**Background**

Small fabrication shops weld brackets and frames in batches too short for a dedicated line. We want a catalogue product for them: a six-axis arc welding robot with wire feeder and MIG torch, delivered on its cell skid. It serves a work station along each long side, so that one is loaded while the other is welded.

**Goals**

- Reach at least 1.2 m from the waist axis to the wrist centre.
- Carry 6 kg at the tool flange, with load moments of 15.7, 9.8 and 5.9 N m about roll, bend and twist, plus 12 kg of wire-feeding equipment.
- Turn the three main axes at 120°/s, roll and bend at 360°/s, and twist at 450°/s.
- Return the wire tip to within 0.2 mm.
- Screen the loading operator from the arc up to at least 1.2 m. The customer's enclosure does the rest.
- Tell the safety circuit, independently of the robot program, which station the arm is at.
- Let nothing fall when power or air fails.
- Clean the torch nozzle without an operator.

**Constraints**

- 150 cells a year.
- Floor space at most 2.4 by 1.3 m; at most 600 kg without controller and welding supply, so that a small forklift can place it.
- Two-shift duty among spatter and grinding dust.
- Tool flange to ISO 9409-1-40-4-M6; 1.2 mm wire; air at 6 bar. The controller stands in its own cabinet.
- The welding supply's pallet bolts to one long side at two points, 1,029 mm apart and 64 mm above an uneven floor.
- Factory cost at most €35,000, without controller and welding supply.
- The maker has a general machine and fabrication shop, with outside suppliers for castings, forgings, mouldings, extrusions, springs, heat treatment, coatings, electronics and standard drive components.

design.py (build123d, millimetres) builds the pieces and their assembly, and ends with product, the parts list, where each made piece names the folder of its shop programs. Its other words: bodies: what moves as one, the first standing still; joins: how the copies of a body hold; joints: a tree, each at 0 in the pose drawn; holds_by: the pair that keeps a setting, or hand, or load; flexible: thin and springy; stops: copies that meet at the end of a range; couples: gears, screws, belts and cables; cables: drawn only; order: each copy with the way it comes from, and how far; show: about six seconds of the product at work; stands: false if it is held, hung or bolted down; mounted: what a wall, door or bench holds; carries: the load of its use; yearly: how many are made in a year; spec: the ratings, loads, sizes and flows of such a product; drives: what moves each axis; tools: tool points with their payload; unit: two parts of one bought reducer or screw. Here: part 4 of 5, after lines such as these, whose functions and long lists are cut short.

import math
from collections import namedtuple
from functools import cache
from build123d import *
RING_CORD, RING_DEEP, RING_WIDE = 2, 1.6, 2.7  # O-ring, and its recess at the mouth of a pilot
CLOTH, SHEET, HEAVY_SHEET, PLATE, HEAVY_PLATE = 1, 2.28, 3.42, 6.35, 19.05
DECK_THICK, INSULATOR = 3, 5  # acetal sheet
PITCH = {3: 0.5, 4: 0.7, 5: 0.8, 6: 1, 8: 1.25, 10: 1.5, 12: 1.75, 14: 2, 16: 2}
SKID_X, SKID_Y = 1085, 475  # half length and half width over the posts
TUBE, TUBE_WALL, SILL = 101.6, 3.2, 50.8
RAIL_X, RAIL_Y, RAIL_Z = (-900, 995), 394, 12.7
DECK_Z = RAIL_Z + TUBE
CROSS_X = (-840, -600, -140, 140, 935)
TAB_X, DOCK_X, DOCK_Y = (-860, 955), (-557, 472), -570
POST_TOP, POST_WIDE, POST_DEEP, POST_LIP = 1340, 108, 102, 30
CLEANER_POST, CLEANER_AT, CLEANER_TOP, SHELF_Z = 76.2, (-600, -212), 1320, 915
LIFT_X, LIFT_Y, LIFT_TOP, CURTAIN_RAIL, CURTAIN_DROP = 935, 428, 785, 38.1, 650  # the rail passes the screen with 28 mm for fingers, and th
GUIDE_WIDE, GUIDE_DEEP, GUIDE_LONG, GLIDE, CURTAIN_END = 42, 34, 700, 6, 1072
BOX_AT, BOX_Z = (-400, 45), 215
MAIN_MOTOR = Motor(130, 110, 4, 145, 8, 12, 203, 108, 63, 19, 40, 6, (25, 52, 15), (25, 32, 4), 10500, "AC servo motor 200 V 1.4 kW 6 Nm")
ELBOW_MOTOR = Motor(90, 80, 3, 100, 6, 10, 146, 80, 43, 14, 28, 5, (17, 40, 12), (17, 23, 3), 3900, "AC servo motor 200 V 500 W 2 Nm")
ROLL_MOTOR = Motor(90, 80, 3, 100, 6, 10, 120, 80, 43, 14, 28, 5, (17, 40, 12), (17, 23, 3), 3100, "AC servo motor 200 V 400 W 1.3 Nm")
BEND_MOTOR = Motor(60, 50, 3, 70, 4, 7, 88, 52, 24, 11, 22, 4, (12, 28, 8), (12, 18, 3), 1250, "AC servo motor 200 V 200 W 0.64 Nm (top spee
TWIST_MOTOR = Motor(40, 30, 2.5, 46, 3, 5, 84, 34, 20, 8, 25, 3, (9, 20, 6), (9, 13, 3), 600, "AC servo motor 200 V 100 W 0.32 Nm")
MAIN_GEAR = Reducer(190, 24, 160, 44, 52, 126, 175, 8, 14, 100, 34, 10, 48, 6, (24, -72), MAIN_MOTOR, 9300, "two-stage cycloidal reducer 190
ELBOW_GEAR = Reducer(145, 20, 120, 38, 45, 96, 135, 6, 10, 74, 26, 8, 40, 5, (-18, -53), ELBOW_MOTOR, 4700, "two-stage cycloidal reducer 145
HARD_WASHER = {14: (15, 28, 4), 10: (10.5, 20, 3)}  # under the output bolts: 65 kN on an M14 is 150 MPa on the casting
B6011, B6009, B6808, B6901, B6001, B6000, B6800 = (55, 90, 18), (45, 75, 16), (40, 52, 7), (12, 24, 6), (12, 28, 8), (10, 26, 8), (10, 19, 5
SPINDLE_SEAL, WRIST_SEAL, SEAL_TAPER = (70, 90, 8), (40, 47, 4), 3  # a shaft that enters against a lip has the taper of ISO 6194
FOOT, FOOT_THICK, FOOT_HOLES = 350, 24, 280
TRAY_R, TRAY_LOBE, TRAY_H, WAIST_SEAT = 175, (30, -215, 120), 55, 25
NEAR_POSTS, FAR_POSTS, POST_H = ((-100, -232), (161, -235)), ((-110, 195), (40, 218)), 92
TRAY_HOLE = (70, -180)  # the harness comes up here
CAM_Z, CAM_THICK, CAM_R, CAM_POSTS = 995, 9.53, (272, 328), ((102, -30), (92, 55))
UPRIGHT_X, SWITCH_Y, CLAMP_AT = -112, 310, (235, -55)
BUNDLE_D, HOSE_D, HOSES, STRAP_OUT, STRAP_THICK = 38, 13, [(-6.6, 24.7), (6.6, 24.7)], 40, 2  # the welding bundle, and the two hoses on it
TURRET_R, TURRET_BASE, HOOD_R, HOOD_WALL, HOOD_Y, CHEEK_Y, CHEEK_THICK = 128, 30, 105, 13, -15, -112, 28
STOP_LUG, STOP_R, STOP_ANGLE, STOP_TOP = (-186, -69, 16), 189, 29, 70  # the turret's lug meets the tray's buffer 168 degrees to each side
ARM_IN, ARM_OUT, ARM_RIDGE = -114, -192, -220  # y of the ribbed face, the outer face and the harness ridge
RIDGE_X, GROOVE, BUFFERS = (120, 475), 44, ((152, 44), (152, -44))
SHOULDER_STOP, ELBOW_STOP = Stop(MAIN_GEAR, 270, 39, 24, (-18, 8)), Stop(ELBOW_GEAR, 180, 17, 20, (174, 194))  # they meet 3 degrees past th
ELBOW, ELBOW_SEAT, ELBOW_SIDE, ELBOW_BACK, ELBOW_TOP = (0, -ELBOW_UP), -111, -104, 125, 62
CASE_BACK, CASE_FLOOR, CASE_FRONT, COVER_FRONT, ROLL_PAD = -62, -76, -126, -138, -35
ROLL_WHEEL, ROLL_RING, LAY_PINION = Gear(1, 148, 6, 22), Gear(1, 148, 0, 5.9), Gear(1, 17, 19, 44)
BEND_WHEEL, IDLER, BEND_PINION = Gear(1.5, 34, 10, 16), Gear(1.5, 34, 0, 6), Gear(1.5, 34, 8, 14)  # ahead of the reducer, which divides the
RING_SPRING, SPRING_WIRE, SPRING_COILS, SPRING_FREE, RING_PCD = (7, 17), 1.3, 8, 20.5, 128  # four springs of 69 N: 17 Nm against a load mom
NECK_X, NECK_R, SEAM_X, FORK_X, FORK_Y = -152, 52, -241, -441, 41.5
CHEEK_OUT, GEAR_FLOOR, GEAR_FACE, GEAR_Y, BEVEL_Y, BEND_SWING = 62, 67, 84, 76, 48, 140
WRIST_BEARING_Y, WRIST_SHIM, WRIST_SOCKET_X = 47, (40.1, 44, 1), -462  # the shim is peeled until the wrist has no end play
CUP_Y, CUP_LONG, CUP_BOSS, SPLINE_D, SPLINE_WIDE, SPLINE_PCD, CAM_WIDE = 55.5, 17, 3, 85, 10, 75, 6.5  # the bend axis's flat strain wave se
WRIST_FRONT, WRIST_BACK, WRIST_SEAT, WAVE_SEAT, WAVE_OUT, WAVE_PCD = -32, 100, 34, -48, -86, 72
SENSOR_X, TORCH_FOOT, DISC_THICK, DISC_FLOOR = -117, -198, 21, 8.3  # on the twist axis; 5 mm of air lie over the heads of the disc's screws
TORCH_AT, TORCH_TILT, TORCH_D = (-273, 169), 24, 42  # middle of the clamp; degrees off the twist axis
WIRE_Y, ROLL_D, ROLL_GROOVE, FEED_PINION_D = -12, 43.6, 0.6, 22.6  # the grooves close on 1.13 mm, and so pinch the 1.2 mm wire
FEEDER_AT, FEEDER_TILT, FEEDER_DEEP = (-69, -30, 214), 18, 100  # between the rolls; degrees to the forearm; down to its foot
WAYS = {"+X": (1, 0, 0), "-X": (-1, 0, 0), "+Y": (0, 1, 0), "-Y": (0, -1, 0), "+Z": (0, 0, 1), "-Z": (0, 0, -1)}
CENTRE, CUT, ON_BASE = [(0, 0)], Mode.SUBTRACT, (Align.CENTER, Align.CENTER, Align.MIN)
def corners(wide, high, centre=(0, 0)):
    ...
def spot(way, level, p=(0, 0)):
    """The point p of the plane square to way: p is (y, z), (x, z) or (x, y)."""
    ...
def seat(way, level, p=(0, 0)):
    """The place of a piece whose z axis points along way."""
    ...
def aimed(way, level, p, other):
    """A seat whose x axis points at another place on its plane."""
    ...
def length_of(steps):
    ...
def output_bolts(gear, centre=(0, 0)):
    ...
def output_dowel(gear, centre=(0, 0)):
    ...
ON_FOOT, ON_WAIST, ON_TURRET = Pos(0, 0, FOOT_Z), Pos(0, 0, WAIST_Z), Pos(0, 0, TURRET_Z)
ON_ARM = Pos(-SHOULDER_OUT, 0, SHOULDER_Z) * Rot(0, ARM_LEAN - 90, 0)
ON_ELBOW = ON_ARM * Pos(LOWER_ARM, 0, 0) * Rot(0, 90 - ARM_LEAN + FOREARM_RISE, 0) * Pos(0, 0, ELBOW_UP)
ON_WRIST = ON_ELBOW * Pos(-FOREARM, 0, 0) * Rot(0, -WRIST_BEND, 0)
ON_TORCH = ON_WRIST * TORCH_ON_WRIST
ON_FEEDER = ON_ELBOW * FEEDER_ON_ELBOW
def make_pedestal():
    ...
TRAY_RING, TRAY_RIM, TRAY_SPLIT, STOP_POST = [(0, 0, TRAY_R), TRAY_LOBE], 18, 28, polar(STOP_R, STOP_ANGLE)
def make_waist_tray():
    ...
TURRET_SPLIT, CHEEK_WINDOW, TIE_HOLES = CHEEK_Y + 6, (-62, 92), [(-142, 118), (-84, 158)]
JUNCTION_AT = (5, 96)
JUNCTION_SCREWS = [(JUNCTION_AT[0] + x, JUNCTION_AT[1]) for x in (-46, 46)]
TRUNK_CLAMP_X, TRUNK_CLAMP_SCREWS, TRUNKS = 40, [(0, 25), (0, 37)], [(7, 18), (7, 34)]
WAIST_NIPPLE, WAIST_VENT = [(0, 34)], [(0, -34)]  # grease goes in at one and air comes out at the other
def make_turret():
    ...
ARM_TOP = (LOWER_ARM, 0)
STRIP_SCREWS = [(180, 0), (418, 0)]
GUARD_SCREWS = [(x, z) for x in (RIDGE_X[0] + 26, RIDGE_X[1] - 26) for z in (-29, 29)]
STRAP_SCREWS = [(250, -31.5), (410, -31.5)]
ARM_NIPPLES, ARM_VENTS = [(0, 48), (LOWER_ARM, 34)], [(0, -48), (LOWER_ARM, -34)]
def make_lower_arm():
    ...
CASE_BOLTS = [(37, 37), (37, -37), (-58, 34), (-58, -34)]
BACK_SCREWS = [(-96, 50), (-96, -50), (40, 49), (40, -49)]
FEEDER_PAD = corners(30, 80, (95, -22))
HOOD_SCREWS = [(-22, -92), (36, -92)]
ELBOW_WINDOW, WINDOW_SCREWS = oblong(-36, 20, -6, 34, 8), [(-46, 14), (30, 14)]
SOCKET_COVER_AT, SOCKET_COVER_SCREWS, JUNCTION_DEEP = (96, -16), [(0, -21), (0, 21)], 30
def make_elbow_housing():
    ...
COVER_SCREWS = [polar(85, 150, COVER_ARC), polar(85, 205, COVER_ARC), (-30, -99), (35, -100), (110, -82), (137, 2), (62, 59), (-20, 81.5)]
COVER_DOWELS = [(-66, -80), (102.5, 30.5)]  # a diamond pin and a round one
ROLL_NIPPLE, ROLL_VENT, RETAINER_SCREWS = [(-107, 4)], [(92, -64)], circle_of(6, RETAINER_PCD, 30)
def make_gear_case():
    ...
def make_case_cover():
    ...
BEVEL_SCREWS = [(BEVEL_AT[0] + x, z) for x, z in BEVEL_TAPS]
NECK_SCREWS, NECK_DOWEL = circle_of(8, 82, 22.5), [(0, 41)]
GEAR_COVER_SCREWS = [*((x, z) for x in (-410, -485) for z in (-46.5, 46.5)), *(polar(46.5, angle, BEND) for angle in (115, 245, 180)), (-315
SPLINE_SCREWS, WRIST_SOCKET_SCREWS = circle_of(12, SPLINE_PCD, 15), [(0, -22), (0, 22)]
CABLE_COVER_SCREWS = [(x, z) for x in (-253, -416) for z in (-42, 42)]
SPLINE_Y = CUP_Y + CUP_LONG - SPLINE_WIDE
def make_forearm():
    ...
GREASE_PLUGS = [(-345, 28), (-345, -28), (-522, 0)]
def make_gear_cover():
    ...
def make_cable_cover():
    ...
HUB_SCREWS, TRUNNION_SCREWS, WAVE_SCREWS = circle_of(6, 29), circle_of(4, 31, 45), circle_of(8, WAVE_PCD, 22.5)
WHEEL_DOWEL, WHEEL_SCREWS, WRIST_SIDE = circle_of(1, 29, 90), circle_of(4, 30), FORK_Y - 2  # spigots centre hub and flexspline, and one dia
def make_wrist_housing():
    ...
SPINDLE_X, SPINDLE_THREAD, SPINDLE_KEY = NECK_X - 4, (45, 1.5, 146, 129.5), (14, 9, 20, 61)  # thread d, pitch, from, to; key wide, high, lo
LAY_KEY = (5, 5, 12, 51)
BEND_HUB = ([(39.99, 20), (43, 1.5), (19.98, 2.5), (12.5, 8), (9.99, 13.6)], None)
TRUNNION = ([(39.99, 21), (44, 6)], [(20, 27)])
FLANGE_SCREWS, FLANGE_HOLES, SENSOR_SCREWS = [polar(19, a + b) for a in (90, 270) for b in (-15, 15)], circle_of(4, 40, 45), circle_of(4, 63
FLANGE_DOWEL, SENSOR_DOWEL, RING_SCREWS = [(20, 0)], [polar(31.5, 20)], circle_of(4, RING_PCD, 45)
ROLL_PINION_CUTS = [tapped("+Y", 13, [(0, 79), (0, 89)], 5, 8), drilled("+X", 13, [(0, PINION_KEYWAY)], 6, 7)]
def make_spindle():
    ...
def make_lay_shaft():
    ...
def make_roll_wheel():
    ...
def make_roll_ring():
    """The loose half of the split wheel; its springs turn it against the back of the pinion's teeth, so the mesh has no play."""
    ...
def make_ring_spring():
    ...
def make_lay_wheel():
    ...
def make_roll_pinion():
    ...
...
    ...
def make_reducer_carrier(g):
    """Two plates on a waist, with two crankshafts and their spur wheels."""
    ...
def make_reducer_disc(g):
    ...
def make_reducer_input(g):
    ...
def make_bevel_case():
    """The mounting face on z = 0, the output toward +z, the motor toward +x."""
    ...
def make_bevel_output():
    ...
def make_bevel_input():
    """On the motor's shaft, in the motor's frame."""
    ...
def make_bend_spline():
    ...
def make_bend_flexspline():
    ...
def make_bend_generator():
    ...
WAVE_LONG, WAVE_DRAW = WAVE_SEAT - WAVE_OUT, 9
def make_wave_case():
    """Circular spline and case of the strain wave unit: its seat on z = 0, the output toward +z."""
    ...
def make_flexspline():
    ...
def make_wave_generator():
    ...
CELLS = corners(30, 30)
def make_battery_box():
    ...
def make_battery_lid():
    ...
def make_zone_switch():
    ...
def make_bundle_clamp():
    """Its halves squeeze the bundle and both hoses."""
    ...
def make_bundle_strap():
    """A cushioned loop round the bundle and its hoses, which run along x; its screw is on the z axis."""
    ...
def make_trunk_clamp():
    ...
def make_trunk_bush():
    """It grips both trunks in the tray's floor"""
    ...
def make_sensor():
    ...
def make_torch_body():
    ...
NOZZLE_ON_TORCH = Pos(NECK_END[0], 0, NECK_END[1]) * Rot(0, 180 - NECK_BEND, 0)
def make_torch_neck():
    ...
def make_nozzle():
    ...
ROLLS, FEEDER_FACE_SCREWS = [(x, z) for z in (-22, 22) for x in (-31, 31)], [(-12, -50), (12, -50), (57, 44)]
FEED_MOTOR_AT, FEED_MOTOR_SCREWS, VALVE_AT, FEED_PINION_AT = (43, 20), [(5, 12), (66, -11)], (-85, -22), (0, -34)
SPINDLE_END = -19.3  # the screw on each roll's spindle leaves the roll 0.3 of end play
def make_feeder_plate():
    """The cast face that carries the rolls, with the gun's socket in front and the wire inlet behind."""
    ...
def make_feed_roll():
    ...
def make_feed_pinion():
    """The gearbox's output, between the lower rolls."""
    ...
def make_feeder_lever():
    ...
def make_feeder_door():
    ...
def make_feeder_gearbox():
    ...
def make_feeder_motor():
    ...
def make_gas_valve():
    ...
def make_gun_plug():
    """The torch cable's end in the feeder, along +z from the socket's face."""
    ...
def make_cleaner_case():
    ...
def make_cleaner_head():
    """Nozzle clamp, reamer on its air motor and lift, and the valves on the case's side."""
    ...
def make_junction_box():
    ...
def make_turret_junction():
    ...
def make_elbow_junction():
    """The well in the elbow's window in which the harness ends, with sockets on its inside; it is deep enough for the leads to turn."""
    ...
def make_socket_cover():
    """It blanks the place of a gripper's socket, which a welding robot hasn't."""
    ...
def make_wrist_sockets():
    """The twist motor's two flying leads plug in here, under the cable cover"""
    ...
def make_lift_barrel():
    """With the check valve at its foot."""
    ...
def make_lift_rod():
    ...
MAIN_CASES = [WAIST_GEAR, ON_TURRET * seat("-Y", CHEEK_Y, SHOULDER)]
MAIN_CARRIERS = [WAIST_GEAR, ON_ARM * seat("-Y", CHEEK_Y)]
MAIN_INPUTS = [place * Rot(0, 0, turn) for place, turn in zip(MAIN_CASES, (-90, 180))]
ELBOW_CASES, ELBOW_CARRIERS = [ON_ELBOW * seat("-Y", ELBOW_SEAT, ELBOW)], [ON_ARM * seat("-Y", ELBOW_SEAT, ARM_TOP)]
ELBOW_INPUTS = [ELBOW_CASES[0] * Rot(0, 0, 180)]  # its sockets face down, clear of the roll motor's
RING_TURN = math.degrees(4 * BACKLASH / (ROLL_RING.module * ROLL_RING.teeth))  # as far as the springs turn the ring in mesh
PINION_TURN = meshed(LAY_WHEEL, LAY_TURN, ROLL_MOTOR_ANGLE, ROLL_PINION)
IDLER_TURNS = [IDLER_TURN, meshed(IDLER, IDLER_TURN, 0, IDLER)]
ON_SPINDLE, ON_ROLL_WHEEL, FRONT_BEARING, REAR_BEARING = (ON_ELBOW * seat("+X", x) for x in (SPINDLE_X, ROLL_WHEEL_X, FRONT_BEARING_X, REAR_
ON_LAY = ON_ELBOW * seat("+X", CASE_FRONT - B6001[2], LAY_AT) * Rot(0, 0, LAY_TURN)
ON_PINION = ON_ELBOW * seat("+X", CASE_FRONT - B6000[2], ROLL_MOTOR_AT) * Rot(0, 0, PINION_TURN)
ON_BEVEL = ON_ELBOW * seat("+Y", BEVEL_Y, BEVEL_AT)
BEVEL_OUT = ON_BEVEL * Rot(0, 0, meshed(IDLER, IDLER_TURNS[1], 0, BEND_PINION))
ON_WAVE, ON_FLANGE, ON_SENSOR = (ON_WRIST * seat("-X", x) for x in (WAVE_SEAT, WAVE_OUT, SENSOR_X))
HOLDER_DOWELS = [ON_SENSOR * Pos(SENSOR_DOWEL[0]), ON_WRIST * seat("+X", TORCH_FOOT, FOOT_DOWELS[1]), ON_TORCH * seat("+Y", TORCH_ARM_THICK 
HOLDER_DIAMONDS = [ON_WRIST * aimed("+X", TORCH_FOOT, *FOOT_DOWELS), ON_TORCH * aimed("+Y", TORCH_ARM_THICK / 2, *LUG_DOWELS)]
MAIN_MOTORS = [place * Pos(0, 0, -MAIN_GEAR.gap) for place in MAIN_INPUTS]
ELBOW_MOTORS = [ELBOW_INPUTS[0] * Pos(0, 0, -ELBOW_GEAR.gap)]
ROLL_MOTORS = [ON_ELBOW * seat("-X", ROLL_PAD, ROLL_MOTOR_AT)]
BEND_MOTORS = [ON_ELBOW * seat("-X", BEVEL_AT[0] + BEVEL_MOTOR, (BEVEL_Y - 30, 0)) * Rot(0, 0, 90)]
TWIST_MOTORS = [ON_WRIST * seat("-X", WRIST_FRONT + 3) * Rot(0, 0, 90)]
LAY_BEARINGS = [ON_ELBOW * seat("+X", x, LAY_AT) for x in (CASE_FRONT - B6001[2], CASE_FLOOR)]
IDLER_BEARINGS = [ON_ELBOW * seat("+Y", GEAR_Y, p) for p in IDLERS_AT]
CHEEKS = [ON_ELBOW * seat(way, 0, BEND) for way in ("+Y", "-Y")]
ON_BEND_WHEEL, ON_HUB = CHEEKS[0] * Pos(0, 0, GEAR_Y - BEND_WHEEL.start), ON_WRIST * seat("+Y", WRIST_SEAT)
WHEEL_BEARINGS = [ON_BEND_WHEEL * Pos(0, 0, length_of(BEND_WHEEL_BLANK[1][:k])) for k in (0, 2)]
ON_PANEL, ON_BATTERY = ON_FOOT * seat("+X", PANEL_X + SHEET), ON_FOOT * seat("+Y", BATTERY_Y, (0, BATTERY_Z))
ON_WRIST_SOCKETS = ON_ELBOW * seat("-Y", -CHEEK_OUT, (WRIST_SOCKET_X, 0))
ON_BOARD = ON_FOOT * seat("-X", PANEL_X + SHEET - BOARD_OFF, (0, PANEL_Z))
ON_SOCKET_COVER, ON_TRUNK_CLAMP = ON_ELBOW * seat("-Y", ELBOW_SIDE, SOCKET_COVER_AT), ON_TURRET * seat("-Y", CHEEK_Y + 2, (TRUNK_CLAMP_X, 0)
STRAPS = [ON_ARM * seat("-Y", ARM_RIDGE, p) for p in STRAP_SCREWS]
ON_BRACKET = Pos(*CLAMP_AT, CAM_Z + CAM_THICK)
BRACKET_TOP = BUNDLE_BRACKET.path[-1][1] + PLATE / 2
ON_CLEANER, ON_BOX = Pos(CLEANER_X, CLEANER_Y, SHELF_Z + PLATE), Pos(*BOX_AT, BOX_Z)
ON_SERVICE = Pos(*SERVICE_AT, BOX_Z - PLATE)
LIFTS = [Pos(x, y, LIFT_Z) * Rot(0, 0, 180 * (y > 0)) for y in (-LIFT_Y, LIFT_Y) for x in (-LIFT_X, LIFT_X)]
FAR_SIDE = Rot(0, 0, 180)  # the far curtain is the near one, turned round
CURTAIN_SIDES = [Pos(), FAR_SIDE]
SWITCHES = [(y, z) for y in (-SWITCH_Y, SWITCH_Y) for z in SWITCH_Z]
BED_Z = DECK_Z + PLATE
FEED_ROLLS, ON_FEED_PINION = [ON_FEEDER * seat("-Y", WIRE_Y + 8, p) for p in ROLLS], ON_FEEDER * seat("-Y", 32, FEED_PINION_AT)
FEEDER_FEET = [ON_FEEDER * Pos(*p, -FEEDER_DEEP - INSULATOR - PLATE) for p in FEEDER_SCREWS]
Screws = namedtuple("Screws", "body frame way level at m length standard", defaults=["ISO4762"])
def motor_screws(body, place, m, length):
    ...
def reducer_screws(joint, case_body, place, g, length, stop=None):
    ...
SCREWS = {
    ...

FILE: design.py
    "Curtain rail screw": Screws("curtain", Pos(), "+Z", LIFT_TOP + TUBES["curtain rail"][1], [(x, -LIFT_Y) for x in (-LIFT_X, LIFT_X)], 8, 16),
    "Curtain screw": Screws("curtain", Pos(), "+Y", CURTAIN_RAIL / 2 + CLOTH + SHEET - LIFT_Y, CURTAIN_SCREWS, 4, 8, "ISO7380"),
    "Far rail screw": Screws("far curtain", FAR_SIDE, "+Z", LIFT_TOP + TUBES["curtain rail"][1], [(x, -LIFT_Y) for x in (-LIFT_X, LIFT_X)], 8, 16),
    "Far curtain screw": Screws("far curtain", FAR_SIDE, "+Y", CURTAIN_RAIL / 2 + CLOTH + SHEET - LIFT_Y, CURTAIN_SCREWS, 4, 8, "ISO7380"),
    **reducer_screws("Waist", "frame", MAIN_CASES[0], MAIN_GEAR, 40),
    "Waist motor screw": motor_screws("frame", MAIN_MOTORS[0], MAIN_MOTOR, 25),
    "Waist bolt": Screws("turret", ON_TURRET, "+Z", TURRET_BASE + HARD_WASHER[14][2], output_bolts(MAIN_GEAR), 14, 55),
    "Waist vent plug": Screws("turret", ON_TURRET, "+Z", TURRET_BASE, WAIST_VENT, 6, 8, "ISO7380"),
    "Junction screw": Screws("turret", ON_TURRET, "+Z", TURRET_BASE + 4, JUNCTION_SCREWS, 5, 12),
    "Trunk clamp screw": Screws("turret", ON_TRUNK_CLAMP, "+Z", 6, TRUNK_CLAMP_SCREWS, 5, 16),
    "Cam screw": Screws("turret", Pos(), "+Z", CAM_Z + CAM_THICK, CAM_POSTS, 10, 90),
    "Bundle screw": Screws("turret", ON_BRACKET, "+Z", BRACKET_TOP + 36, BUNDLE_SCREWS, 6, 50),
    **reducer_screws("Shoulder", "turret", MAIN_CASES[1], MAIN_GEAR, 40, SHOULDER_STOP),
    "Shoulder motor screw": motor_screws("turret", MAIN_MOTORS[1], MAIN_MOTOR, 25),
    "Shoulder bolt": Screws("lower arm", ON_ARM, "-Y", ARM_OUT + 2 - HARD_WASHER[14][2], output_bolts(MAIN_GEAR), 14, 55),
    "Arm vent plug": Screws("lower arm", ON_ARM, "-Y", ARM_OUT + 2, ARM_VENTS, 6, 8, "ISO7380"),
    "Harness screw": Screws("lower arm", ON_ARM, "-Y", ARM_RIDGE - SHEET, STRIP_SCREWS + GUARD_SCREWS, 5, 12),
    "Strap screw": Screws("lower arm", ON_ARM, "-Y", ARM_RIDGE - STRAP_THICK, STRAP_SCREWS, 5, 12),
    "Elbow bolt": Screws("lower arm", ON_ARM, "-Y", ARM_OUT + 2 - HARD_WASHER[10][2], output_bolts(ELBOW_GEAR, ARM_TOP), 10, 55),
    **reducer_screws("Elbow", "elbow", ELBOW_CASES[0], ELBOW_GEAR, 30, ELBOW_STOP),
    "Elbow motor screw": motor_screws("elbow", ELBOW_MOTORS[0], ELBOW_MOTOR, 20),

    "Gear case screw": Screws("elbow", ON_ELBOW, "-X", CASE_FLOOR + 6, CASE_BOLTS, 6, 20),
    "Case cover screw": Screws("elbow", ON_ELBOW, "-X", COVER_FRONT + 3, COVER_SCREWS, 5, 20),
    "Retainer screw": Screws("elbow", ON_ELBOW, "-X", COVER_FRONT + 1 - SHEET, RETAINER_SCREWS, 4, 8),
    "Roll vent plug": Screws("elbow", ON_ELBOW, "-X", COVER_FRONT + 3, ROLL_VENT, 6, 8, "ISO7380"),
    "Back cover screw": Screws("elbow", ON_ELBOW, "+X", ELBOW_BACK + SHEET, BACK_SCREWS, 5, 12),
    "Socket cover screw": Screws("elbow", ON_SOCKET_COVER, "+Z", 3.5, SOCKET_COVER_SCREWS, 4, 10, "ISO7380"),
    "Window screw": Screws("elbow", ON_ELBOW, "-Y", ELBOW_SIDE - 5.5, WINDOW_SCREWS, 4, 10, "ISO7380"),
    "Hood screw": Screws("elbow", ON_ELBOW, "+Z", ELBOW_TOP + SHEET, HOOD_SCREWS, 5, 12),
    "Feeder bracket screw": Screws("elbow", ON_ELBOW, "+Z", ELBOW_TOP + PLATE, FEEDER_PAD, 8, 20),
    "Feeder screw": Screws("elbow", ON_FEEDER, "+Z", 8 - FEEDER_DEEP, FEEDER_SCREWS, 6, 30),
    "Feeder face screw": Screws("elbow", ON_FEEDER, "-Y", -4, FEEDER_FACE_SCREWS, 6, 25),
    "Feed roll screw": Screws("elbow", ON_FEEDER, "-Y", SPINDLE_END, ROLLS, 6, 12),
    "Feed motor screw": Screws("elbow", ON_FEEDER, "+Y", 100, FEED_MOTOR_SCREWS, 5, 12),
    "Roll motor screw": motor_screws("elbow", ROLL_MOTORS[0], ROLL_MOTOR, 20),
    "Pinion set screw": Screws("roll rotor", ON_PINION, "+Y", 13, ROLL_PINION_CUTS[0].at, 5, 6, "ISO4026"),
    "Neck screw": Screws("forearm", ON_SPINDLE, "+Z", 10, NECK_SCREWS, 6, 20),
    "Bevel screw": Screws("forearm", ON_ELBOW, "+Y", GEAR_FLOOR, BEVEL_SCREWS, 5, 30),
    "Spline screw": Screws("forearm", CHEEKS[0], "+Z", SPLINE_Y + SPLINE_WIDE, SPLINE_SCREWS, 3, 16),
    "Wrist socket screw": Screws("forearm", ON_WRIST_SOCKETS, "+Z", 4, WRIST_SOCKET_SCREWS, 4, 12),
    "Bend motor screw": motor_screws("forearm", BEND_MOTORS[0], BEND_MOTOR, 16),
    "Gear cover screw": Screws("forearm", ON_ELBOW, "+Y", GEAR_FACE + 5, GEAR_COVER_SCREWS, 4, 12),
    "Grease plug": Screws("forearm", ON_ELBOW, "+Y", GEAR_FACE + 7, GREASE_PLUGS, 8, 8, "ISO7380"),
    "Cable cover screw": Screws("forearm", ON_ELBOW, "-Y", -79, CABLE_COVER_SCREWS, 5, 25),
    "Bend hub screw": Screws("wrist", ON_WRIST, "+Y", CUP_Y + CUP_BOSS, HUB_SCREWS, 5, 35),
    "Stub screw": Screws("wrist", ON_HUB, "+Z", length_of(BEND_HUB[0]) + 1, CENTRE, 4, 8, "ISO7380"),
    "Bend wheel screw": Screws("bend wheel", ON_BEND_WHEEL, "+Z", BEND_WHEEL.end - 3.5, WHEEL_SCREWS, 3, 12),
    "Trunnion screw": Screws("wrist", ON_WRIST, "-Y", -WRIST_SEAT - length_of(TRUNNION[0]), TRUNNION_SCREWS, 4, 35),
    "Twist motor screw": motor_screws("wrist", TWIST_MOTORS[0], TWIST_MOTOR, 12),
    "Twist draw screw": Screws("twist rotor", ON_WAVE, "+Z", WAVE_DRAW, CENTRE, 3, 10),
    "Wave unit screw": Screws("wrist", ON_WAVE, "+Z", 14, WAVE_SCREWS, 4, 40),
    "Flange screw": Screws("hand", ON_FLANGE, "+Z", 8, FLANGE_SCREWS, 4, 16),
    "Disc screw": Screws("hand", ON_SENSOR, "+Z", DISC_FLOOR + 1.6 - DISC_THICK, FLANGE_HOLES, 6, 16),
    "Sensor screw": Screws("hand", ON_SENSOR, "+Z", 33, SENSOR_SCREWS, 5, 45),
    "Torch arm screw": Screws("hand", ON_WRIST, "-X", TORCH_FOOT - 18, TORCH_ARM_BOLTS, 6, 30),
    "Lug screw": Screws("hand", ON_TORCH, "+Y", TORCH_ARM_THICK / 2 + LUG_THICK, LUG_HOLES, 6, 20),
    "Clamp screw": Screws("hand", ON_TORCH, "-X", -9.5, CLAMP_SCREWS, 5, 20)}


def screws(name):
    s = SCREWS[name]
    return [s.frame * seat(s.way, s.level, p) * make_screw(s.standard, s.m, s.length) for p in s.at]


def nuts(name, grip):
    s = SCREWS[name]
    return [s.frame * seat("-Z", s.level - grip, p) * make_lock_nut() for p in s.at]


def washers(name):
    s = SCREWS[name]
    return copies(make_ring(*HARD_WASHER[s.m]), [s.frame * seat(s.way, s.level, p) for p in s.at], -HARD_WASHER[s.m][2])


def copies(piece, places, z=0):
    return [place * Pos(0, 0, z) * piece for place in places]


def motor_bearings(m, places):
    return [place * Pos(0, 0, z) * make_ring(m.bearing[0] + 0.04, *m.bearing[1:]) for place in places for z in (motor_stations(m)[0], 2 - m.length)]


def motor_seals(m, places):
    """The oil seal in each motor's spigot keeps the gears' grease from brake and encoder"""
    return copies(make_lip_seal(*m.seal), places, m.pilot_h - m.seal[2])


def reducer_bearings(g, places):
    levels, wide = main_bearings(g)
    return [place * Pos(0, 0, z) * make_ring(g.carrier, g.carrier + 18, wide) for place in places for z in levels]


def reducer_seals(g, places):
    return copies(make_lip_seal(g.carrier, g.carrier + 18, 7), places, g.nose - 7.5)


def reducer_discs(g, places):
    (low, high), wide = main_bearings(g)
    return [place * Pos(0, 0, z) * Rot(0, 0, turn) * make_reducer_disc(g) for place in places for z, turn in ((low + wide + 0.5, 0), ((low + wide + high) / 2 + 0.5, 180))]


if __name__ == "__main__":
    assembly = Compound(children=[
        *copies(make_foot_tab(), [Pos(x, 0) for x in TAB_X]),  # Foot tab
        *copies(make_rail(), [seat("+X", RAIL_X[0], (y, DECK_Z - TUBE / 2)) for y in (-RAIL_Y, RAIL_Y)]),  # Rail
        *copies(make_cross_tube(), [seat("+Y", TUBE / 2 - RAIL_Y, (x, DECK_Z - TUBE / 2)) for x in CROSS_X]),  # Cross tube
        *copies(make_sill(), [seat("+X", -TUBES["sill"][2] / 2, (s * (SKID_Y - HEAVY_SHEET - SILL / 2), DECK_Z + SILL / 2)) for s in (-1, 1)]),  # Sill
        *copies(make_dock_stub(), [seat("-Y", -RAIL_Y - TUBE / 2, (x, DECK_Z - TUBE / 2)) for x in DOCK_X]),  # Dock stub
        *copies(make_dock_plate(), [seat("+Y", DOCK_Y, (x, DECK_Z - TUBE / 2)) for x in DOCK_X]),  # Dock plate
        *copies(make_post(), [Plane((a * SKID_X, b * SKID_Y, (DECK_Z + POST_TOP) / 2), (a, 0, 0), (0, -b, 0)).location for b in (-1, 1) for a in (-1, 1)]),  # Post
        *copies(make_curtain_guide(), [Plane((a * (SKID_X - HEAVY_SHEET), b * LIFT_Y, POST_TOP - GUIDE_LONG / 2), (a, 0, 0), (0, -b, 0)).location for b in (-1, 1) for a in (-1, 1)]),  # Curtain guide
        *copies(make_screen_wing(), [seat(way, b * SKID_Y, (a * sum(WING_X) / 2, sum(WING_Z) / 2)) for b, way in ((-1, "+Y"), (1, "-Y")) for a in (-1, 1)]),  # Screen wing
        Plane((0, -SKID_Y, 0), (0, 0, 1), (0, -1, 0)).location * make_near_screen(),  # Near screen
        seat("-Y", SKID_Y + SHEET) * make_far_screen(),  # Far screen
        Pos(0, 0, DECK_Z) * make_bed_plate(),  # Bed plate
        Pos(0, 0, BED_Z) * make_riser(),  # Riser
        Pos(0, 0, BED_Z + TUBES["riser"][2]) * make_riser_plate(),  # Riser plate
        Pos(*CLEANER_AT, BED_Z) * make_cleaner_post(),  # Cleaner post
        Pos(*CLEANER_AT, CLEANER_TOP) * make_post_cap(),  # Post cap
        Pos(*CLEANER_AT, CLEANER_TOP + PLATE) * make_pointer(),  # Pointer
        ON_CLEANER * Pos(0, 0, -PLATE) * make_cleaner_shelf(),  # Cleaner shelf
        ON_CLEANER * seat("-Y", 16, (0, -PLATE)) * make_shelf_gusset(),  # Shelf gusset
        ON_CLEANER * make_cleaner_case(),  # Cleaner case
        ON_CLEANER * make_cleaner_head(),  # Cleaner head
        *copies(make_box_leg(), [ON_BOX, ON_SERVICE], BED_Z - BOX_Z),  # Box leg
        *copies(make_box_plate(), [ON_BOX, ON_SERVICE], -PLATE),  # Box plate
        *copies(make_junction_box(), [ON_BOX, ON_SERVICE]),  # Junction box
        *copies(make_lift_pad(), LIFTS, -2 * PLATE),  # Lift pad
        *copies(make_lift_barrel(), LIFTS),  # Lift barrel
        *copies(make_lift_rod(), LIFTS),  # Lift rod
        *copies(make_curtain_rail(), [side * Plane((-CURTAIN_END, -LIFT_Y, CURTAIN_Z), (0, 0, 1), (1, 0, 0)).location for side in CURTAIN_SIDES]),  # Curtain rail
        *copies(make_tube_plug(*TUBES["curtain rail"]), [side * seat(way, sum(WAYS[way]) * CURTAIN_END, (-LIFT_Y, CURTAIN_Z)) for side in CURTAIN_SIDES for way in ("-X", "+X")]),  # Tube plug
        *copies(make_curtain(), [side * seat("-Y", CURTAIN_RAIL / 2 + CLOTH - LIFT_Y) for side in CURTAIN_SIDES]),  # Curtain
        *copies(make_curtain_strip(), [side * seat("-Y", CURTAIN_RAIL / 2 + CLOTH + SHEET - LIFT_Y) for side in CURTAIN_SIDES]),  # Curtain strip
        ON_FOOT * make_pedestal(),  # Pedestal
        *copies(make_ring(17, 30, 3), [ON_FOOT * Pos(p) for p in corners(FOOT_HOLES, FOOT_HOLES)], FOOT_THICK),  # Foot washer
        ON_PANEL * Pos(0, 0, -SHEET) * make_connector_panel(),  # Connector panel
        ON_PANEL * Pos(POWER_SOCKET) * make_power_socket(),  # Power socket
        *copies(make_nut(4, 7, 3.2), [ON_PANEL * Pos(p) for p in SCREWS["Power socket screw"].at], -SHEET - 3.2),  # Power socket nut
        ON_PANEL * Pos(SIGNAL_SOCKET) * make_socket(),  # Panel socket
        ON_PANEL * Pos(*SIGNAL_SOCKET, -SHEET - 5) * make_nut(32, 38, 5),  # Socket nut
        *copies(make_gland(25, 14), [ON_PANEL * Pos(p) for p in GLANDS]),  # Harness gland
        *copies(make_nut(25, 30, 4), [ON_PANEL * Pos(p) for p in GLANDS], -SHEET - 4),  # Harness gland nut
        *copies(make_ring(3, 4.2, BOARD_OFF), [ON_PANEL * seat("-Z", 0, p) for p in BOARD_SCREWS]),  # Standoff
        ON_BOARD * make_battery_board(),  # Battery board
        ON_BATTERY * make_battery_box(),  # Battery box
        *copies(make_dowel(26.2, 50), [ON_BATTERY * Pos(p) for p in CELLS], -46),  # Cell
        ON_BATTERY * Pos(0, 0, 4) * make_battery_lid(),  # Battery lid
        ON_WAIST * make_waist_tray(),  # Waist tray
        ON_WAIST * Pos(0, 0, TRAY_H - DECK_THICK) * make_tray_deck(),  # Tray deck
        ON_WAIST * Pos(0, 0, POST_H) * make_near_switch_plate(),  # Near switch plate
        ON_WAIST * Pos(0, 0, POST_H) * make_far_switch_plate(),  # Far switch plate
        *copies(make_switch_upright(), [Pos(UPRIGHT_X + PLATE, -SWITCH_Y, UPRIGHT_Z) * Rot(0, 0, 180) * seat("+X", 0), seat("+X", UPRIGHT_X, (SWITCH_Y, UPRIGHT_Z))]),  # Switch upright
        *copies(make_zone_switch(), [seat("+X", UPRIGHT_X + PLATE, p) for p in SWITCHES]),  # Zone switch
        ON_TURRET * make_turret(),  # Turret
        ON_TURRET * seat("+Y", TURRET_SPLIT - 4, CHEEK_WINDOW) * make_grommet(),  # Harness grommet
        ON_TURRET * Pos(*JUNCTION_AT, TURRET_BASE) * make_turret_junction(),  # Turret junction
        ON_TRUNK_CLAMP * make_trunk_clamp(),  # Trunk clamp
        ON_WAIST * Pos(*TRAY_HOLE, 4) * make_trunk_bush(),  # Trunk bush
        *copies(make_cam_post(), [ON_TURRET * Pos(p) for p in CAM_POSTS], TURRET_BASE),  # Cam post
        Pos(0, 0, CAM_Z) * make_cam_ring(),  # Cam ring
        ON_BRACKET * make_bundle_bracket(),  # Bundle bracket
        ON_BRACKET * Pos(BUNDLE_SCREWS[0][0], 0, BRACKET_TOP) * make_bundle_clamp(),  # Bundle clamp
        ON_ARM * make_lower_arm(),  # Lower arm
        *copies(make_buffer(), [*(ON_ARM * seat("+Y", ARM_IN, p) for p in BUFFERS), ON_WAIST * Pos(*STOP_POST, STOP_TOP)]),  # Buffer
        MAIN_CASES[1] * Pos(0, 0, MAIN_GEAR.flange) * Rot(0, 0, SHOULDER_STOP.at) * make_shoulder_stop(),  # Shoulder stop
        ELBOW_CASES[0] * Pos(0, 0, ELBOW_GEAR.flange) * Rot(0, 0, ELBOW_STOP.at) * make_elbow_stop(),  # Elbow stop
        *copies(make_bundle_strap(), STRAPS),  # Bundle strap
        ON_ARM * seat("-Y", ARM_RIDGE) * make_harness_strip(),  # Harness strip
        *copies(make_harness_guard(), [ON_ARM * seat("-Y", ARM_RIDGE, (x, 0)) * Rot(0, 0, turn) for (x, _), turn in zip(GUARD_SCREWS[::2], (180, 0))]),  # Harness guard
        *copies(make_diamond_pin(8, 20, 11), [place * Pos(output_dowel(g)[0]) * Pos(0, 0, g.out - 11) for g, places in ((MAIN_GEAR, MAIN_CARRIERS), (ELBOW_GEAR, ELBOW_CARRIERS)) for place in places]),  # Reducer dowel
        *copies(make_nipple(), [ON_TURRET * seat("+Z", TURRET_BASE, WAIST_NIPPLE[0]), *(ON_ARM * seat("-Y", ARM_OUT + 2, p) for p in ARM_NIPPLES), ON_ELBOW * seat("-Y", -91, ROLL_NIPPLE[0])]),  # Grease nipple
        ON_ELBOW * make_elbow_housing(),  # Elbow housing
        ON_ELBOW * seat("+X", ELBOW_BACK) * make_back_cover(),  # Back cover
        *copies(make_gland(16, 8), [ON_ELBOW * seat("+X", ELBOW_BACK + SHEET, p) for p in BACK_GLANDS]),  # Lead gland
        *copies(make_nut(16, 20, 4), [ON_ELBOW * seat("+X", ELBOW_BACK - 4, p) for p in BACK_GLANDS]),  # Lead gland nut
        ON_ELBOW * Pos(0, HOOD_SCREWS[0][1], ELBOW_TOP) * Rot(0, 0, -90) * make_cable_hood(),  # Cable hood
        ON_ELBOW * seat("-Y", ELBOW_SIDE - 3) * make_elbow_junction(),  # Elbow junction
        ON_SOCKET_COVER * make_socket_cover(),  # Socket cover
        ON_ELBOW * make_gear_case(),  # Gear case
        ON_ELBOW * make_case_cover(),  # Case cover
        ON_ELBOW * seat("-X", COVER_FRONT + 1) * make_seal_retainer(),  # Seal retainer
        *copies(make_dowel(6, 16), [ON_ELBOW * seat("+X", CASE_FRONT - 6, COVER_DOWELS[1]), ON_ELBOW * seat("+X", NECK_X - 9, NECK_DOWEL[0]), ON_FLANGE * Pos(*FLANGE_DOWEL[0], 6)]),  # Dowel
        ON_ELBOW * aimed("-X", CASE_FRONT + 10, *COVER_DOWELS) * make_diamond_pin(6, 16, 10),  # Cover diamond pin
        ON_PINION * make_roll_pinion(),  # Roll pinion
        ON_LAY * make_lay_shaft(),  # Lay shaft
        ON_LAY * Pos(7 - 0.625 * LAY_KEY[1], 0, LAY_KEY[3]) * make_key(*LAY_KEY),  # Lay key
        ON_LAY * Pos(0, 0, LAY_PINION.end) * make_lay_wheel(),  # Lay wheel
        *copies(make_inner_ring(*B6001), LAY_BEARINGS),  # Lay bearing inner
        *copies(make_outer_ring(*B6001), LAY_BEARINGS),  # Lay bearing outer
        ON_PINION * make_inner_ring(*B6000),  # Pinion bearing inner
        ON_PINION * make_outer_ring(*B6000),  # Pinion bearing outer
        ON_SPINDLE * make_spindle(),  # Spindle
        ON_ELBOW * seat("+X", COVER_FRONT + 1) * make_lip_seal(*SPINDLE_SEAL),  # Spindle seal
        FRONT_BEARING * make_inner_ring(*B6011),  # Front bearing inner
        FRONT_BEARING * make_outer_ring(*B6011),  # Front bearing outer
        ON_SPINDLE * Pos(25 - 0.625 * SPINDLE_KEY[1], 0, SPINDLE_KEY[3]) * make_key(*SPINDLE_KEY),  # Spindle key
        ON_ROLL_WHEEL * make_roll_wheel(),  # Roll wheel
        ON_ROLL_WHEEL * Pos(0, 0, ROLL_WHEEL.start - ROLL_RING.end) * Rot(0, 0, -RING_TURN) * make_roll_ring(),  # Roll ring
        *copies(make_ring_spring(), [ON_ROLL_WHEEL * Rot(0, 0, turn) * seat("-Y", RING_SPRING[1] / 2, (RING_PCD / 2, ROLL_WHEEL.start)) for turn in range(0, 360, 90)]),  # Ring spring
        *copies(make_shoulder_screw(), [ON_ROLL_WHEEL * seat("-Z", ROLL_WHEEL.start, p) for p in RING_SCREWS]),  # Ring screw
        REAR_BEARING * make_inner_ring(*B6009),  # Rear bearing inner
        REAR_BEARING * make_outer_ring(*B6009),  # Rear bearing outer
        REAR_BEARING * Pos(0, 0, B6009[2]) * make_locknut(),  # Locknut
        ON_ELBOW * make_forearm(),  # Forearm
        ON_ELBOW * make_gear_cover(),  # Gear cover
        ON_ELBOW * make_cable_cover(),  # Cable cover
        ON_BEVEL * make_bevel_case(),  # Bevel case
        BEVEL_OUT * make_bevel_output(),  # Bevel output
        BEND_MOTORS[0] * make_bevel_input(),  # Bevel input
        BEVEL_OUT * Pos(0, 0, GEAR_FLOOR - BEVEL_Y) * make_bend_pinion(),  # Bend pinion
        BEVEL_OUT * Pos(0, 0, GEAR_FLOOR - BEVEL_Y + BEND_PINION.end) * make_circlip(),  # Circlip
        *copies(make_idler(), [place * Rot(0, 0, turn) for place, turn in zip(IDLER_BEARINGS, IDLER_TURNS)]),  # Idler
        *copies(make_inner_ring(*B6901), IDLER_BEARINGS),  # Idler bearing inner
        *copies(make_outer_ring(*B6901), IDLER_BEARINGS),  # Idler bearing outer
        *copies(make_idler_spacer(), IDLER_BEARINGS, GEAR_FLOOR - GEAR_Y),  # Idler spacer
        *copies(make_idler_pin(), IDLER_BEARINGS, -24),  # Idler pin
        *copies(make_inner_ring(*B6808), CHEEKS, WRIST_BEARING_Y),  # Wrist bearing inner
        *copies(make_outer_ring(*B6808), CHEEKS, WRIST_BEARING_Y),  # Wrist bearing outer
        *copies(make_lip_seal(*WRIST_SEAL), CHEEKS, WRIST_BEARING_Y - WRIST_SEAL[2] - 0.2),  # Wrist seal
        CHEEKS[1] * Pos(0, 0, WRIST_BEARING_Y + B6808[2]) * make_ring(*WRIST_SHIM),  # Wrist shim
        ON_WRIST_SOCKETS * make_wrist_sockets(),  # Wrist sockets
        ON_WRIST * make_wrist_housing(),  # Wrist housing
        ON_HUB * aimed("+Z", -6, *WHEEL_DOWEL, *CENTRE) * make_diamond_pin(5, 30, 6),  # Wheel dowel
        ON_HUB * make_bend_hub(),  # Bend hub
        ON_WRIST * seat("+Y", CUP_Y) * make_bend_flexspline(),  # Bend flexspline
        CHEEKS[0] * Pos(0, 0, SPLINE_Y) * make_bend_spline(),  # Bend circular spline
        ON_BEND_WHEEL * make_bend_generator(),  # Bend wave generator
        ON_BEND_WHEEL * make_bend_wheel(),  # Bend wheel
        *copies(make_inner_ring(*B6800), WHEEL_BEARINGS),  # Wheel bearing inner
        *copies(make_outer_ring(*B6800), WHEEL_BEARINGS),  # Wheel bearing outer
        ON_HUB * Pos(0, 0, length_of(BEND_HUB[0])) * make_ring(4.3, 12, 1),  # Stub washer
        ON_WRIST * seat("-Y", -WRIST_SEAT) * make_trunnion(),  # Trunnion
        ON_WRIST * seat("-X", WRIST_FRONT + 3) * make_wave_adapter(),  # Wave adapter
        ON_WAVE * make_wave_case(),  # Circular spline
        ON_WAVE * Pos(0, 0, WAVE_LONG - 13) * make_ring(48.04, 58, 8),  # Crossed roller ring
        ON_WAVE * make_flexspline(),  # Flexspline
        ON_WAVE * Rot(0, 0, 90) * make_wave_generator(),  # Wave generator
        ON_FLANGE * make_tool_flange(),  # Tool flange
        ON_SENSOR * Pos(0, 0, -DISC_THICK) * make_sensor_disc(),  # Sensor disc
        *copies(make_ring(6.4, 12, 1.6), [ON_SENSOR * Pos(p) for p in FLANGE_HOLES], DISC_FLOOR - DISC_THICK),  # Disc washer
        ON_SENSOR * make_sensor(),  # Collision sensor
        ON_WRIST * make_torch_arm(),  # Torch arm
        ON_TORCH * make_torch_clamp(),  # Torch clamp

        *copies(make_dowel(4, 16), HOLDER_DOWELS, -8),  # Holder dowel
        *copies(make_diamond_pin(4, 16, 8), HOLDER_DIAMONDS, -8),  # Holder diamond pin
        ON_TORCH * seat("+X", TORCH_D / 2 - 5) * make_dowel(4, 10),  # Index pin
        ON_TORCH * Rot(0, 0, 180) * make_clamp_cap(),  # Clamp cap
        ON_TORCH * make_torch_body(),  # Torch body
        ON_TORCH * make_torch_neck(),  # Torch neck
        ON_TORCH * NOZZLE_ON_TORCH * make_nozzle(),  # Nozzle
        ON_ELBOW * make_feeder_bracket(),  # Feeder bracket
        ON_FEEDER * Pos(0, 0, -FEEDER_DEEP - INSULATOR) * make_feeder_insulator(),  # Feeder insulator
        *copies(make_insulating_bush(), FEEDER_FEET),  # Insulating bush
        *copies(make_ring(6.4, 12, 1.6), FEEDER_FEET, -3.6),  # Feeder washer
        ON_FEEDER * make_feeder_gearbox(),  # Feeder gearbox
        ON_FEEDER * make_feeder_plate(),  # Feeder plate
        ON_FEEDER * make_feeder_lever(),  # Feeder lever
        ON_FEEDER * make_feeder_door(),  # Feeder door
        ON_FEEDER * make_gas_valve(),  # Gas valve
        ON_FEEDER * make_feeder_motor(),  # Feeder motor
        *copies(make_feed_roll(), FEED_ROLLS),  # Feed roll
        ON_FEED_PINION * make_feed_pinion(),  # Feed pinion
        ON_FEEDER * seat("-X", -98, (WIRE_Y, 0)) * make_gun_plug(),  # Gun plug
        *copies(make_reducer_case(MAIN_GEAR), MAIN_CASES),  # Main reducer case
        *copies(make_reducer_carrier(MAIN_GEAR), MAIN_CARRIERS),  # Main reducer carrier
        *copies(make_reducer_input(MAIN_GEAR), MAIN_INPUTS),  # Main reducer input
        *reducer_discs(MAIN_GEAR, MAIN_CARRIERS),  # Main reducer disc
        *reducer_bearings(MAIN_GEAR, MAIN_CASES),  # Main reducer bearing
        *reducer_seals(MAIN_GEAR, MAIN_CASES),  # Main reducer seal
        *copies(make_o_ring(MAIN_GEAR.pilot), MAIN_CASES, -RING_DEEP / 2),  # Main case ring
        *copies(make_reducer_case(ELBOW_GEAR), ELBOW_CASES),  # Elbow reducer case
        *copies(make_reducer_carrier(ELBOW_GEAR), ELBOW_CARRIERS),  # Elbow reducer carrier
        *copies(make_reducer_input(ELBOW_GEAR), ELBOW_INPUTS),  # Elbow reducer input
        *reducer_discs(ELBOW_GEAR, ELBOW_CARRIERS),  # Elbow reducer disc
        *reducer_bearings(ELBOW_GEAR, ELBOW_CASES),  # Elbow reducer bearing
        *reducer_seals(ELBOW_GEAR, ELBOW_CASES),  # Elbow reducer seal
        *copies(make_o_ring(ELBOW_GEAR.pilot), ELBOW_CASES, -RING_DEEP / 2),  # Elbow case ring
        *copies(make_o_ring(MAIN_MOTOR.pilot), MAIN_MOTORS, RING_DEEP / 2),  # Main motor ring
        *copies(make_o_ring(ELBOW_MOTOR.pilot), ELBOW_MOTORS + ROLL_MOTORS, RING_DEEP / 2),  # Elbow motor ring
        *copies(make_motor_case(MAIN_MOTOR), MAIN_MOTORS),  # Main motor case
        *copies(make_motor_stator(MAIN_MOTOR), MAIN_MOTORS),  # Main motor stator
        *copies(make_motor_rotor(MAIN_MOTOR, MAIN_GEAR.draw), MAIN_MOTORS),  # Main motor rotor
        *copies(make_motor_brake(MAIN_MOTOR), MAIN_MOTORS),  # Main motor brake
        *copies(make_motor_encoder(MAIN_MOTOR), MAIN_MOTORS),  # Main motor encoder
        *copies(make_motor_cap(MAIN_MOTOR), MAIN_MOTORS),  # Main motor cap
        *motor_bearings(MAIN_MOTOR, MAIN_MOTORS),  # Main motor bearing
        *motor_seals(MAIN_MOTOR, MAIN_MOTORS),  # Main motor seal
        *copies(make_motor_case(ELBOW_MOTOR), ELBOW_MOTORS),  # Elbow motor case
        *copies(make_motor_stator(ELBOW_MOTOR), ELBOW_MOTORS),  # Elbow motor stator
        *copies(make_motor_rotor(ELBOW_MOTOR, ELBOW_GEAR.draw), ELBOW_MOTORS),  # Elbow motor rotor
        *copies(make_motor_brake(ELBOW_MOTOR), ELBOW_MOTORS),  # Elbow motor brake
        *copies(make_motor_encoder(ELBOW_MOTOR), ELBOW_MOTORS),  # Elbow motor encoder
        *copies(make_motor_cap(ELBOW_MOTOR), ELBOW_MOTORS),  # Elbow motor cap
        *motor_bearings(ELBOW_MOTOR, ELBOW_MOTORS),  # Elbow motor bearing
        *motor_seals(ELBOW_MOTOR, ELBOW_MOTORS),  # Elbow motor seal
        *copies(make_motor_case(ROLL_MOTOR), ROLL_MOTORS),  # Roll motor case
        *copies(make_motor_stator(ROLL_MOTOR), ROLL_MOTORS),  # Roll motor stator
        *copies(make_motor_rotor(ROLL_MOTOR), [ROLL_MOTORS[0] * Rot(0, 0, -PINION_TURN)]),  # Roll motor rotor
        *copies(make_motor_brake(ROLL_MOTOR), ROLL_MOTORS),  # Roll motor brake
        *copies(make_motor_encoder(ROLL_MOTOR), ROLL_MOTORS),  # Roll motor encoder
        *copies(make_motor_cap(ROLL_MOTOR), ROLL_MOTORS),  # Roll motor cap
        *motor_bearings(ROLL_MOTOR, ROLL_MOTORS),  # Roll motor bearing
        *motor_seals(ROLL_MOTOR, ROLL_MOTORS),  # Roll motor seal
        *copies(make_motor_case(BEND_MOTOR), BEND_MOTORS),  # Bend motor case
        *copies(make_motor_stator(BEND_MOTOR), BEND_MOTORS),  # Bend motor stator
        *copies(make_motor_rotor(BEND_MOTOR), BEND_MOTORS),  # Bend motor rotor
        *copies(make_motor_brake(BEND_MOTOR), BEND_MOTORS),  # Bend motor brake
        *copies(make_motor_encoder(BEND_MOTOR), BEND_MOTORS),  # Bend motor encoder
        *copies(make_motor_cap(BEND_MOTOR), BEND_MOTORS),  # Bend motor cap
        *motor_bearings(BEND_MOTOR, BEND_MOTORS),  # Bend motor bearing
        *motor_seals(BEND_MOTOR, BEND_MOTORS),  # Bend motor seal
        *copies(make_motor_case(TWIST_MOTOR), TWIST_MOTORS),  # Twist motor case
        *copies(make_motor_stator(TWIST_MOTOR), TWIST_MOTORS),  # Twist motor stator
        *copies(make_motor_rotor(TWIST_MOTOR, 3), TWIST_MOTORS),  # Twist motor rotor
        *copies(make_motor_brake(TWIST_MOTOR), TWIST_MOTORS),  # Twist motor brake
        *copies(make_motor_encoder(TWIST_MOTOR), TWIST_MOTORS),  # Twist motor encoder
        *copies(make_motor_cap(TWIST_MOTOR), TWIST_MOTORS),  # Twist motor cap
        *motor_bearings(TWIST_MOTOR, TWIST_MOTORS),  # Twist motor bearing
        *motor_seals(TWIST_MOTOR, TWIST_MOTORS),  # Twist motor seal
        *screws("Foot bolt"),  # Foot bolt
        *screws("Crown screw"),  # Crown screw
        *screws("Deck screw"),  # Deck screw
        *screws("Panel screw"),  # Panel screw
        *screws("Board screw"),  # Board screw
        *screws("Battery screw"),  # Battery screw
        *screws("Switch plate screw"),  # Switch plate screw
        *screws("Switch screw"),  # Switch screw
        *screws("Cleaner screw"),  # Cleaner screw
        *screws("Box screw"),  # Box screw
        *screws("Lift screw"),  # Lift screw
        *screws("Curtain rail screw"),  # Curtain rail screw
        *screws("Waist case screw"),  # Waist case screw
        *screws("Waist draw screw"),  # Waist draw screw
        *screws("Waist motor screw"),  # Waist motor screw
        *screws("Waist bolt"),  # Waist bolt
        *screws("Junction screw"),  # Junction screw
        *screws("Cam screw"),  # Cam screw
        *screws("Bundle screw"),  # Bundle screw
        *screws("Shoulder case screw"),  # Shoulder case screw
        *screws("Shoulder draw screw"),  # Shoulder draw screw
        *screws("Shoulder motor screw"),  # Shoulder motor screw
        *screws("Shoulder bolt"),  # Shoulder bolt
        *screws("Harness screw"),  # Harness screw
        *screws("Elbow bolt"),  # Elbow bolt
        *screws("Elbow case screw"),  # Elbow case screw
        *screws("Elbow draw screw"),  # Elbow draw screw
        *screws("Elbow motor screw"),  # Elbow motor screw
        *screws("Gear case screw"),  # Gear case screw
        *screws("Case cover screw"),  # Case cover screw
        *screws("Back cover screw"),  # Back cover screw
        *screws("Hood screw"),  # Hood screw
        *screws("Feeder bracket screw"),  # Feeder bracket screw
        *screws("Feeder screw"),  # Feeder screw
        *screws("Feeder face screw"),  # Feeder face screw
        *screws("Feed roll screw"),  # Feed roll screw
        *screws("Feed motor screw"),  # Feed motor screw
        *screws("Roll motor screw"),  # Roll motor screw
        *screws("Pinion set screw"),  # Pinion set screw
        *screws("Neck screw"),  # Neck screw
        *screws("Bevel screw"),  # Bevel screw
        *screws("Bend motor screw"),  # Bend motor screw
        *screws("Gear cover screw"),  # Gear cover screw
        *screws("Grease plug"),  # Grease plug
        *screws("Cable cover screw"),  # Cable cover screw
        *screws("Bend wheel screw"),  # Bend wheel screw
        *screws("Trunnion screw"),  # Trunnion screw
        *screws("Twist motor screw"),  # Twist motor screw
        *screws("Twist draw screw"),  # Twist draw screw
        *screws("Wave unit screw"),  # Wave unit screw
        *screws("Flange screw"),  # Flange screw
        *screws("Disc screw"),  # Disc screw
        *screws("Sensor screw"),  # Sensor screw
        *screws("Torch arm screw"),  # Torch arm screw
        *screws("Lug screw"),  # Lug screw
        *screws("Clamp screw"),  # Clamp screw
        *screws("Waist vent plug"),  # Waist vent plug
        *screws("Arm vent plug"),  # Arm vent plug
        *screws("Roll vent plug"),  # Roll vent plug
        *screws("Waist drain plug"),  # Waist drain plug
        *screws("Shoulder drain plug"),  # Shoulder drain plug
        *screws("Elbow drain plug"),  # Elbow drain plug
        *screws("Earth screw"),  # Earth screw
        *screws("Skid earth screw"),  # Skid earth screw
        *screws("Window screw"),  # Window screw
        *screws("Service screw"),  # Service screw
        *screws("Battery box screw"),  # Battery box screw
        *screws("Power socket screw"),  # Power socket screw
        *screws("Curtain screw"),  # Curtain screw
        *screws("Far rail screw"),  # Far rail screw
        *screws("Far curtain screw"),  # Far curtain screw
        *screws("Trunk clamp screw"),  # Trunk clamp screw
        *screws("Shoulder stop screw"),  # Shoulder stop screw
        *screws("Strap screw"),  # Strap screw
        *screws("Elbow stop screw"),  # Elbow stop screw
        *screws("Retainer screw"),  # Retainer screw
        *screws("Socket cover screw"),  # Socket cover screw
        *screws("Spline screw"),  # Spline screw
        *screws("Wrist socket screw"),  # Wrist socket screw
        *screws("Bend hub screw"),  # Bend hub screw
        *screws("Stub screw"),  # Stub screw
        *nuts("Box screw", 3 + PLATE),  # Box nut
        *nuts("Service screw", 3 + PLATE),  # Box nut
        *nuts("Bundle screw", 36 + PLATE),  # Bundle nut
        *nuts("Feeder screw", 8 + INSULATOR + PLATE + 3.6),  # Feeder nut
        *nuts("Earth screw", SHEET),  # Earth nut
        *washers("Waist bolt"),  # Main bolt washer
        *washers("Shoulder bolt"),  # Main bolt washer
        *washers("Elbow bolt"),  # Elbow bolt washer
    ])

# ================================================================ the product
YELLOW, RED, CHARCOAL, BLACK = "#f2cf12 paint", "#c42a2a paint", "#38383b paint", "#1c1c1e paint"
STEEL, CAST, GEAR_STEEL, ALUMINIUM = "mild steel S235", "aluminium A356", "case-hardening steel 16MnCr5", "aluminium 6061-T6"  # the foundry tempers the A356 castings to T6 before they are milled


def made(material, finish, *names, **more):
    return {name: {"folder": name.lower().replace(" ", "_"), "material": material, "finish": finish, **more} for name in names}


def bought(name, finish, grams, material="steel", threads=None):
    return {"bought": name, "finish": finish, "material": material, "grams": round(grams, 1), **({"threads": threads} if threads else {})}


def threads(way, level, points, m, depth, male=False, pitch=None):
    return [{"male": male, "d": m, "pitch": pitch or PITCH[m], "from": list(spot(way, level, p)), "to": list(spot(way, level - depth * sum(WAYS[way]), p))} for p in points]


def motor_pieces(size, m, draw=0):
    name = f"{m.name} with brake, absolute encoder and oil-tight shaft"
    return {f"{size} motor case": bought(name, BLACK, 0.2 * m.grams, "aluminium"), f"{size} motor stator": bought(name, "copper", 0.38 * m.grams),
            f"{size} motor rotor": bought(name, "steel", 0.22 * m.grams, threads=draw and threads("+Z", m.shaft_l, CENTRE, draw, 3 * draw)),
            f"{size} motor brake": bought(name, "zinc steel", 0.13 * m.grams), f"{size} motor encoder": bought(name, "green plastic", 0.025 * m.grams, "plastic"),
            f"{size} motor cap": bought(name, "#d8323a plastic", 0.015 * m.grams, "plastic"), f"{size} motor bearing": bought(name, "steel", 0.015 * m.grams),
            f"{size} motor seal": bought(name, "black rubber", 0.0005 * m.grams, "rubber NBR")}


def reducer_pieces(size, g):
    return {f"{size} reducer case": bought(g.name, "blackened steel", 0.33 * g.grams),
            f"{size} reducer carrier": bought(g.name, "steel", 0.38 * g.grams, threads=threads("+Z", g.out, output_bolts(g), g.bolt, 1.5 * g.bolt + 5)),
            f"{size} reducer input": bought(g.name, "steel", 0.025 * g.grams), f"{size} reducer disc": bought(g.name, "steel", 0.1 * g.grams),
            f"{size} reducer bearing": bought(g.name, "chrome", 0.03 * g.grams), f"{size} reducer seal": bought(g.name, "black rubber", 0.005 * g.grams, "rubber NBR"),
            f"{size} case ring": {"bought": f"ORING {g.pilot}x{RING_CORD}"}, f"{size} motor ring": {"bought": f"ORING {g.motor.pilot}x{RING_CORD}"}}


def bearing_pieces(name, kind, grams):
    return {f"{name} bearing inner": bought(kind, "steel", 0.3 * grams), f"{name} bearing outer": bought(kind, "steel", 0.7 * grams)}


def n(name, first=1, last=None):
    """Copies by name: all screws of a set, or the numbers from first to last."""
    return [f"{name}-{k}" for k in range(first, (last or (len(SCREWS[name].at) if name in SCREWS else first)) + 1)]


def ones(*names):
    return [f"{name}-1" for name in names]


def motor_shell(size, k=1):
    return [f"{size} motor {part}-{k}" for part in ("case", "stator", "brake", "encoder", "cap", "seal")] + n(f"{size} motor bearing", 2 * k - 1, 2 * k)


def reducer_shell(size, k=1):
    return [f"{size} reducer case-{k}", f"{size} reducer seal-{k}", *n(f"{size} reducer bearing", 2 * k - 1, 2 * k)]


def reducer_core(size, k=1):
    return [f"{size} reducer carrier-{k}", *n(f"{size} reducer disc", 2 * k - 1, 2 * k)]


def bearing(name, k=1):
    return [f"{name} bearing inner-{k}", f"{name} bearing outer-{k}"]


def at(frame, *point):
    return list((frame * Pos(*point)).position)


def along(frame, way):
    return list((frame * Pos(WAYS.get(way, way))).position - frame.position)


def put(names, frame=Pos(), way="+Z", travel=80):
    return {"put": [names] if isinstance(names, str) else names, "from": along(frame, way), "travel": travel}


def screwed(name, only=None):
    return put(only or n(name), SCREWS[name].frame, SCREWS[name].way, SCREWS[name].length + 2)


def group(name, first, *steps):
    return {"group": name, "steps": [{"put": [first] if isinstance(first, str) else first}, *steps]}


def drive_steps(joint, size, k, place, dowel):
    """The dowel is pressed in on the bench; then the reducer comes from one side of its wall, the motor from the other, each over its O-ring."""
    return [group(f"{joint} reducer", [*reducer_core(size, k), *reducer_shell(size, k), f"{size} reducer input-{k}"], put(dowel, place)),
            put(f"{size} case ring-{k}", place), put(f"@{joint} reducer", place), screwed(f"{joint} case screw"), screwed(f"{joint} drain plug"),
            put(f"{size} motor ring-{k}", place, "-Z"), put([*motor_shell(size, k), f"{size} motor rotor-{k}"], place, "-Z", 180), screwed(f"{joint} motor screw"), screwed(f"{joint} draw screw")]
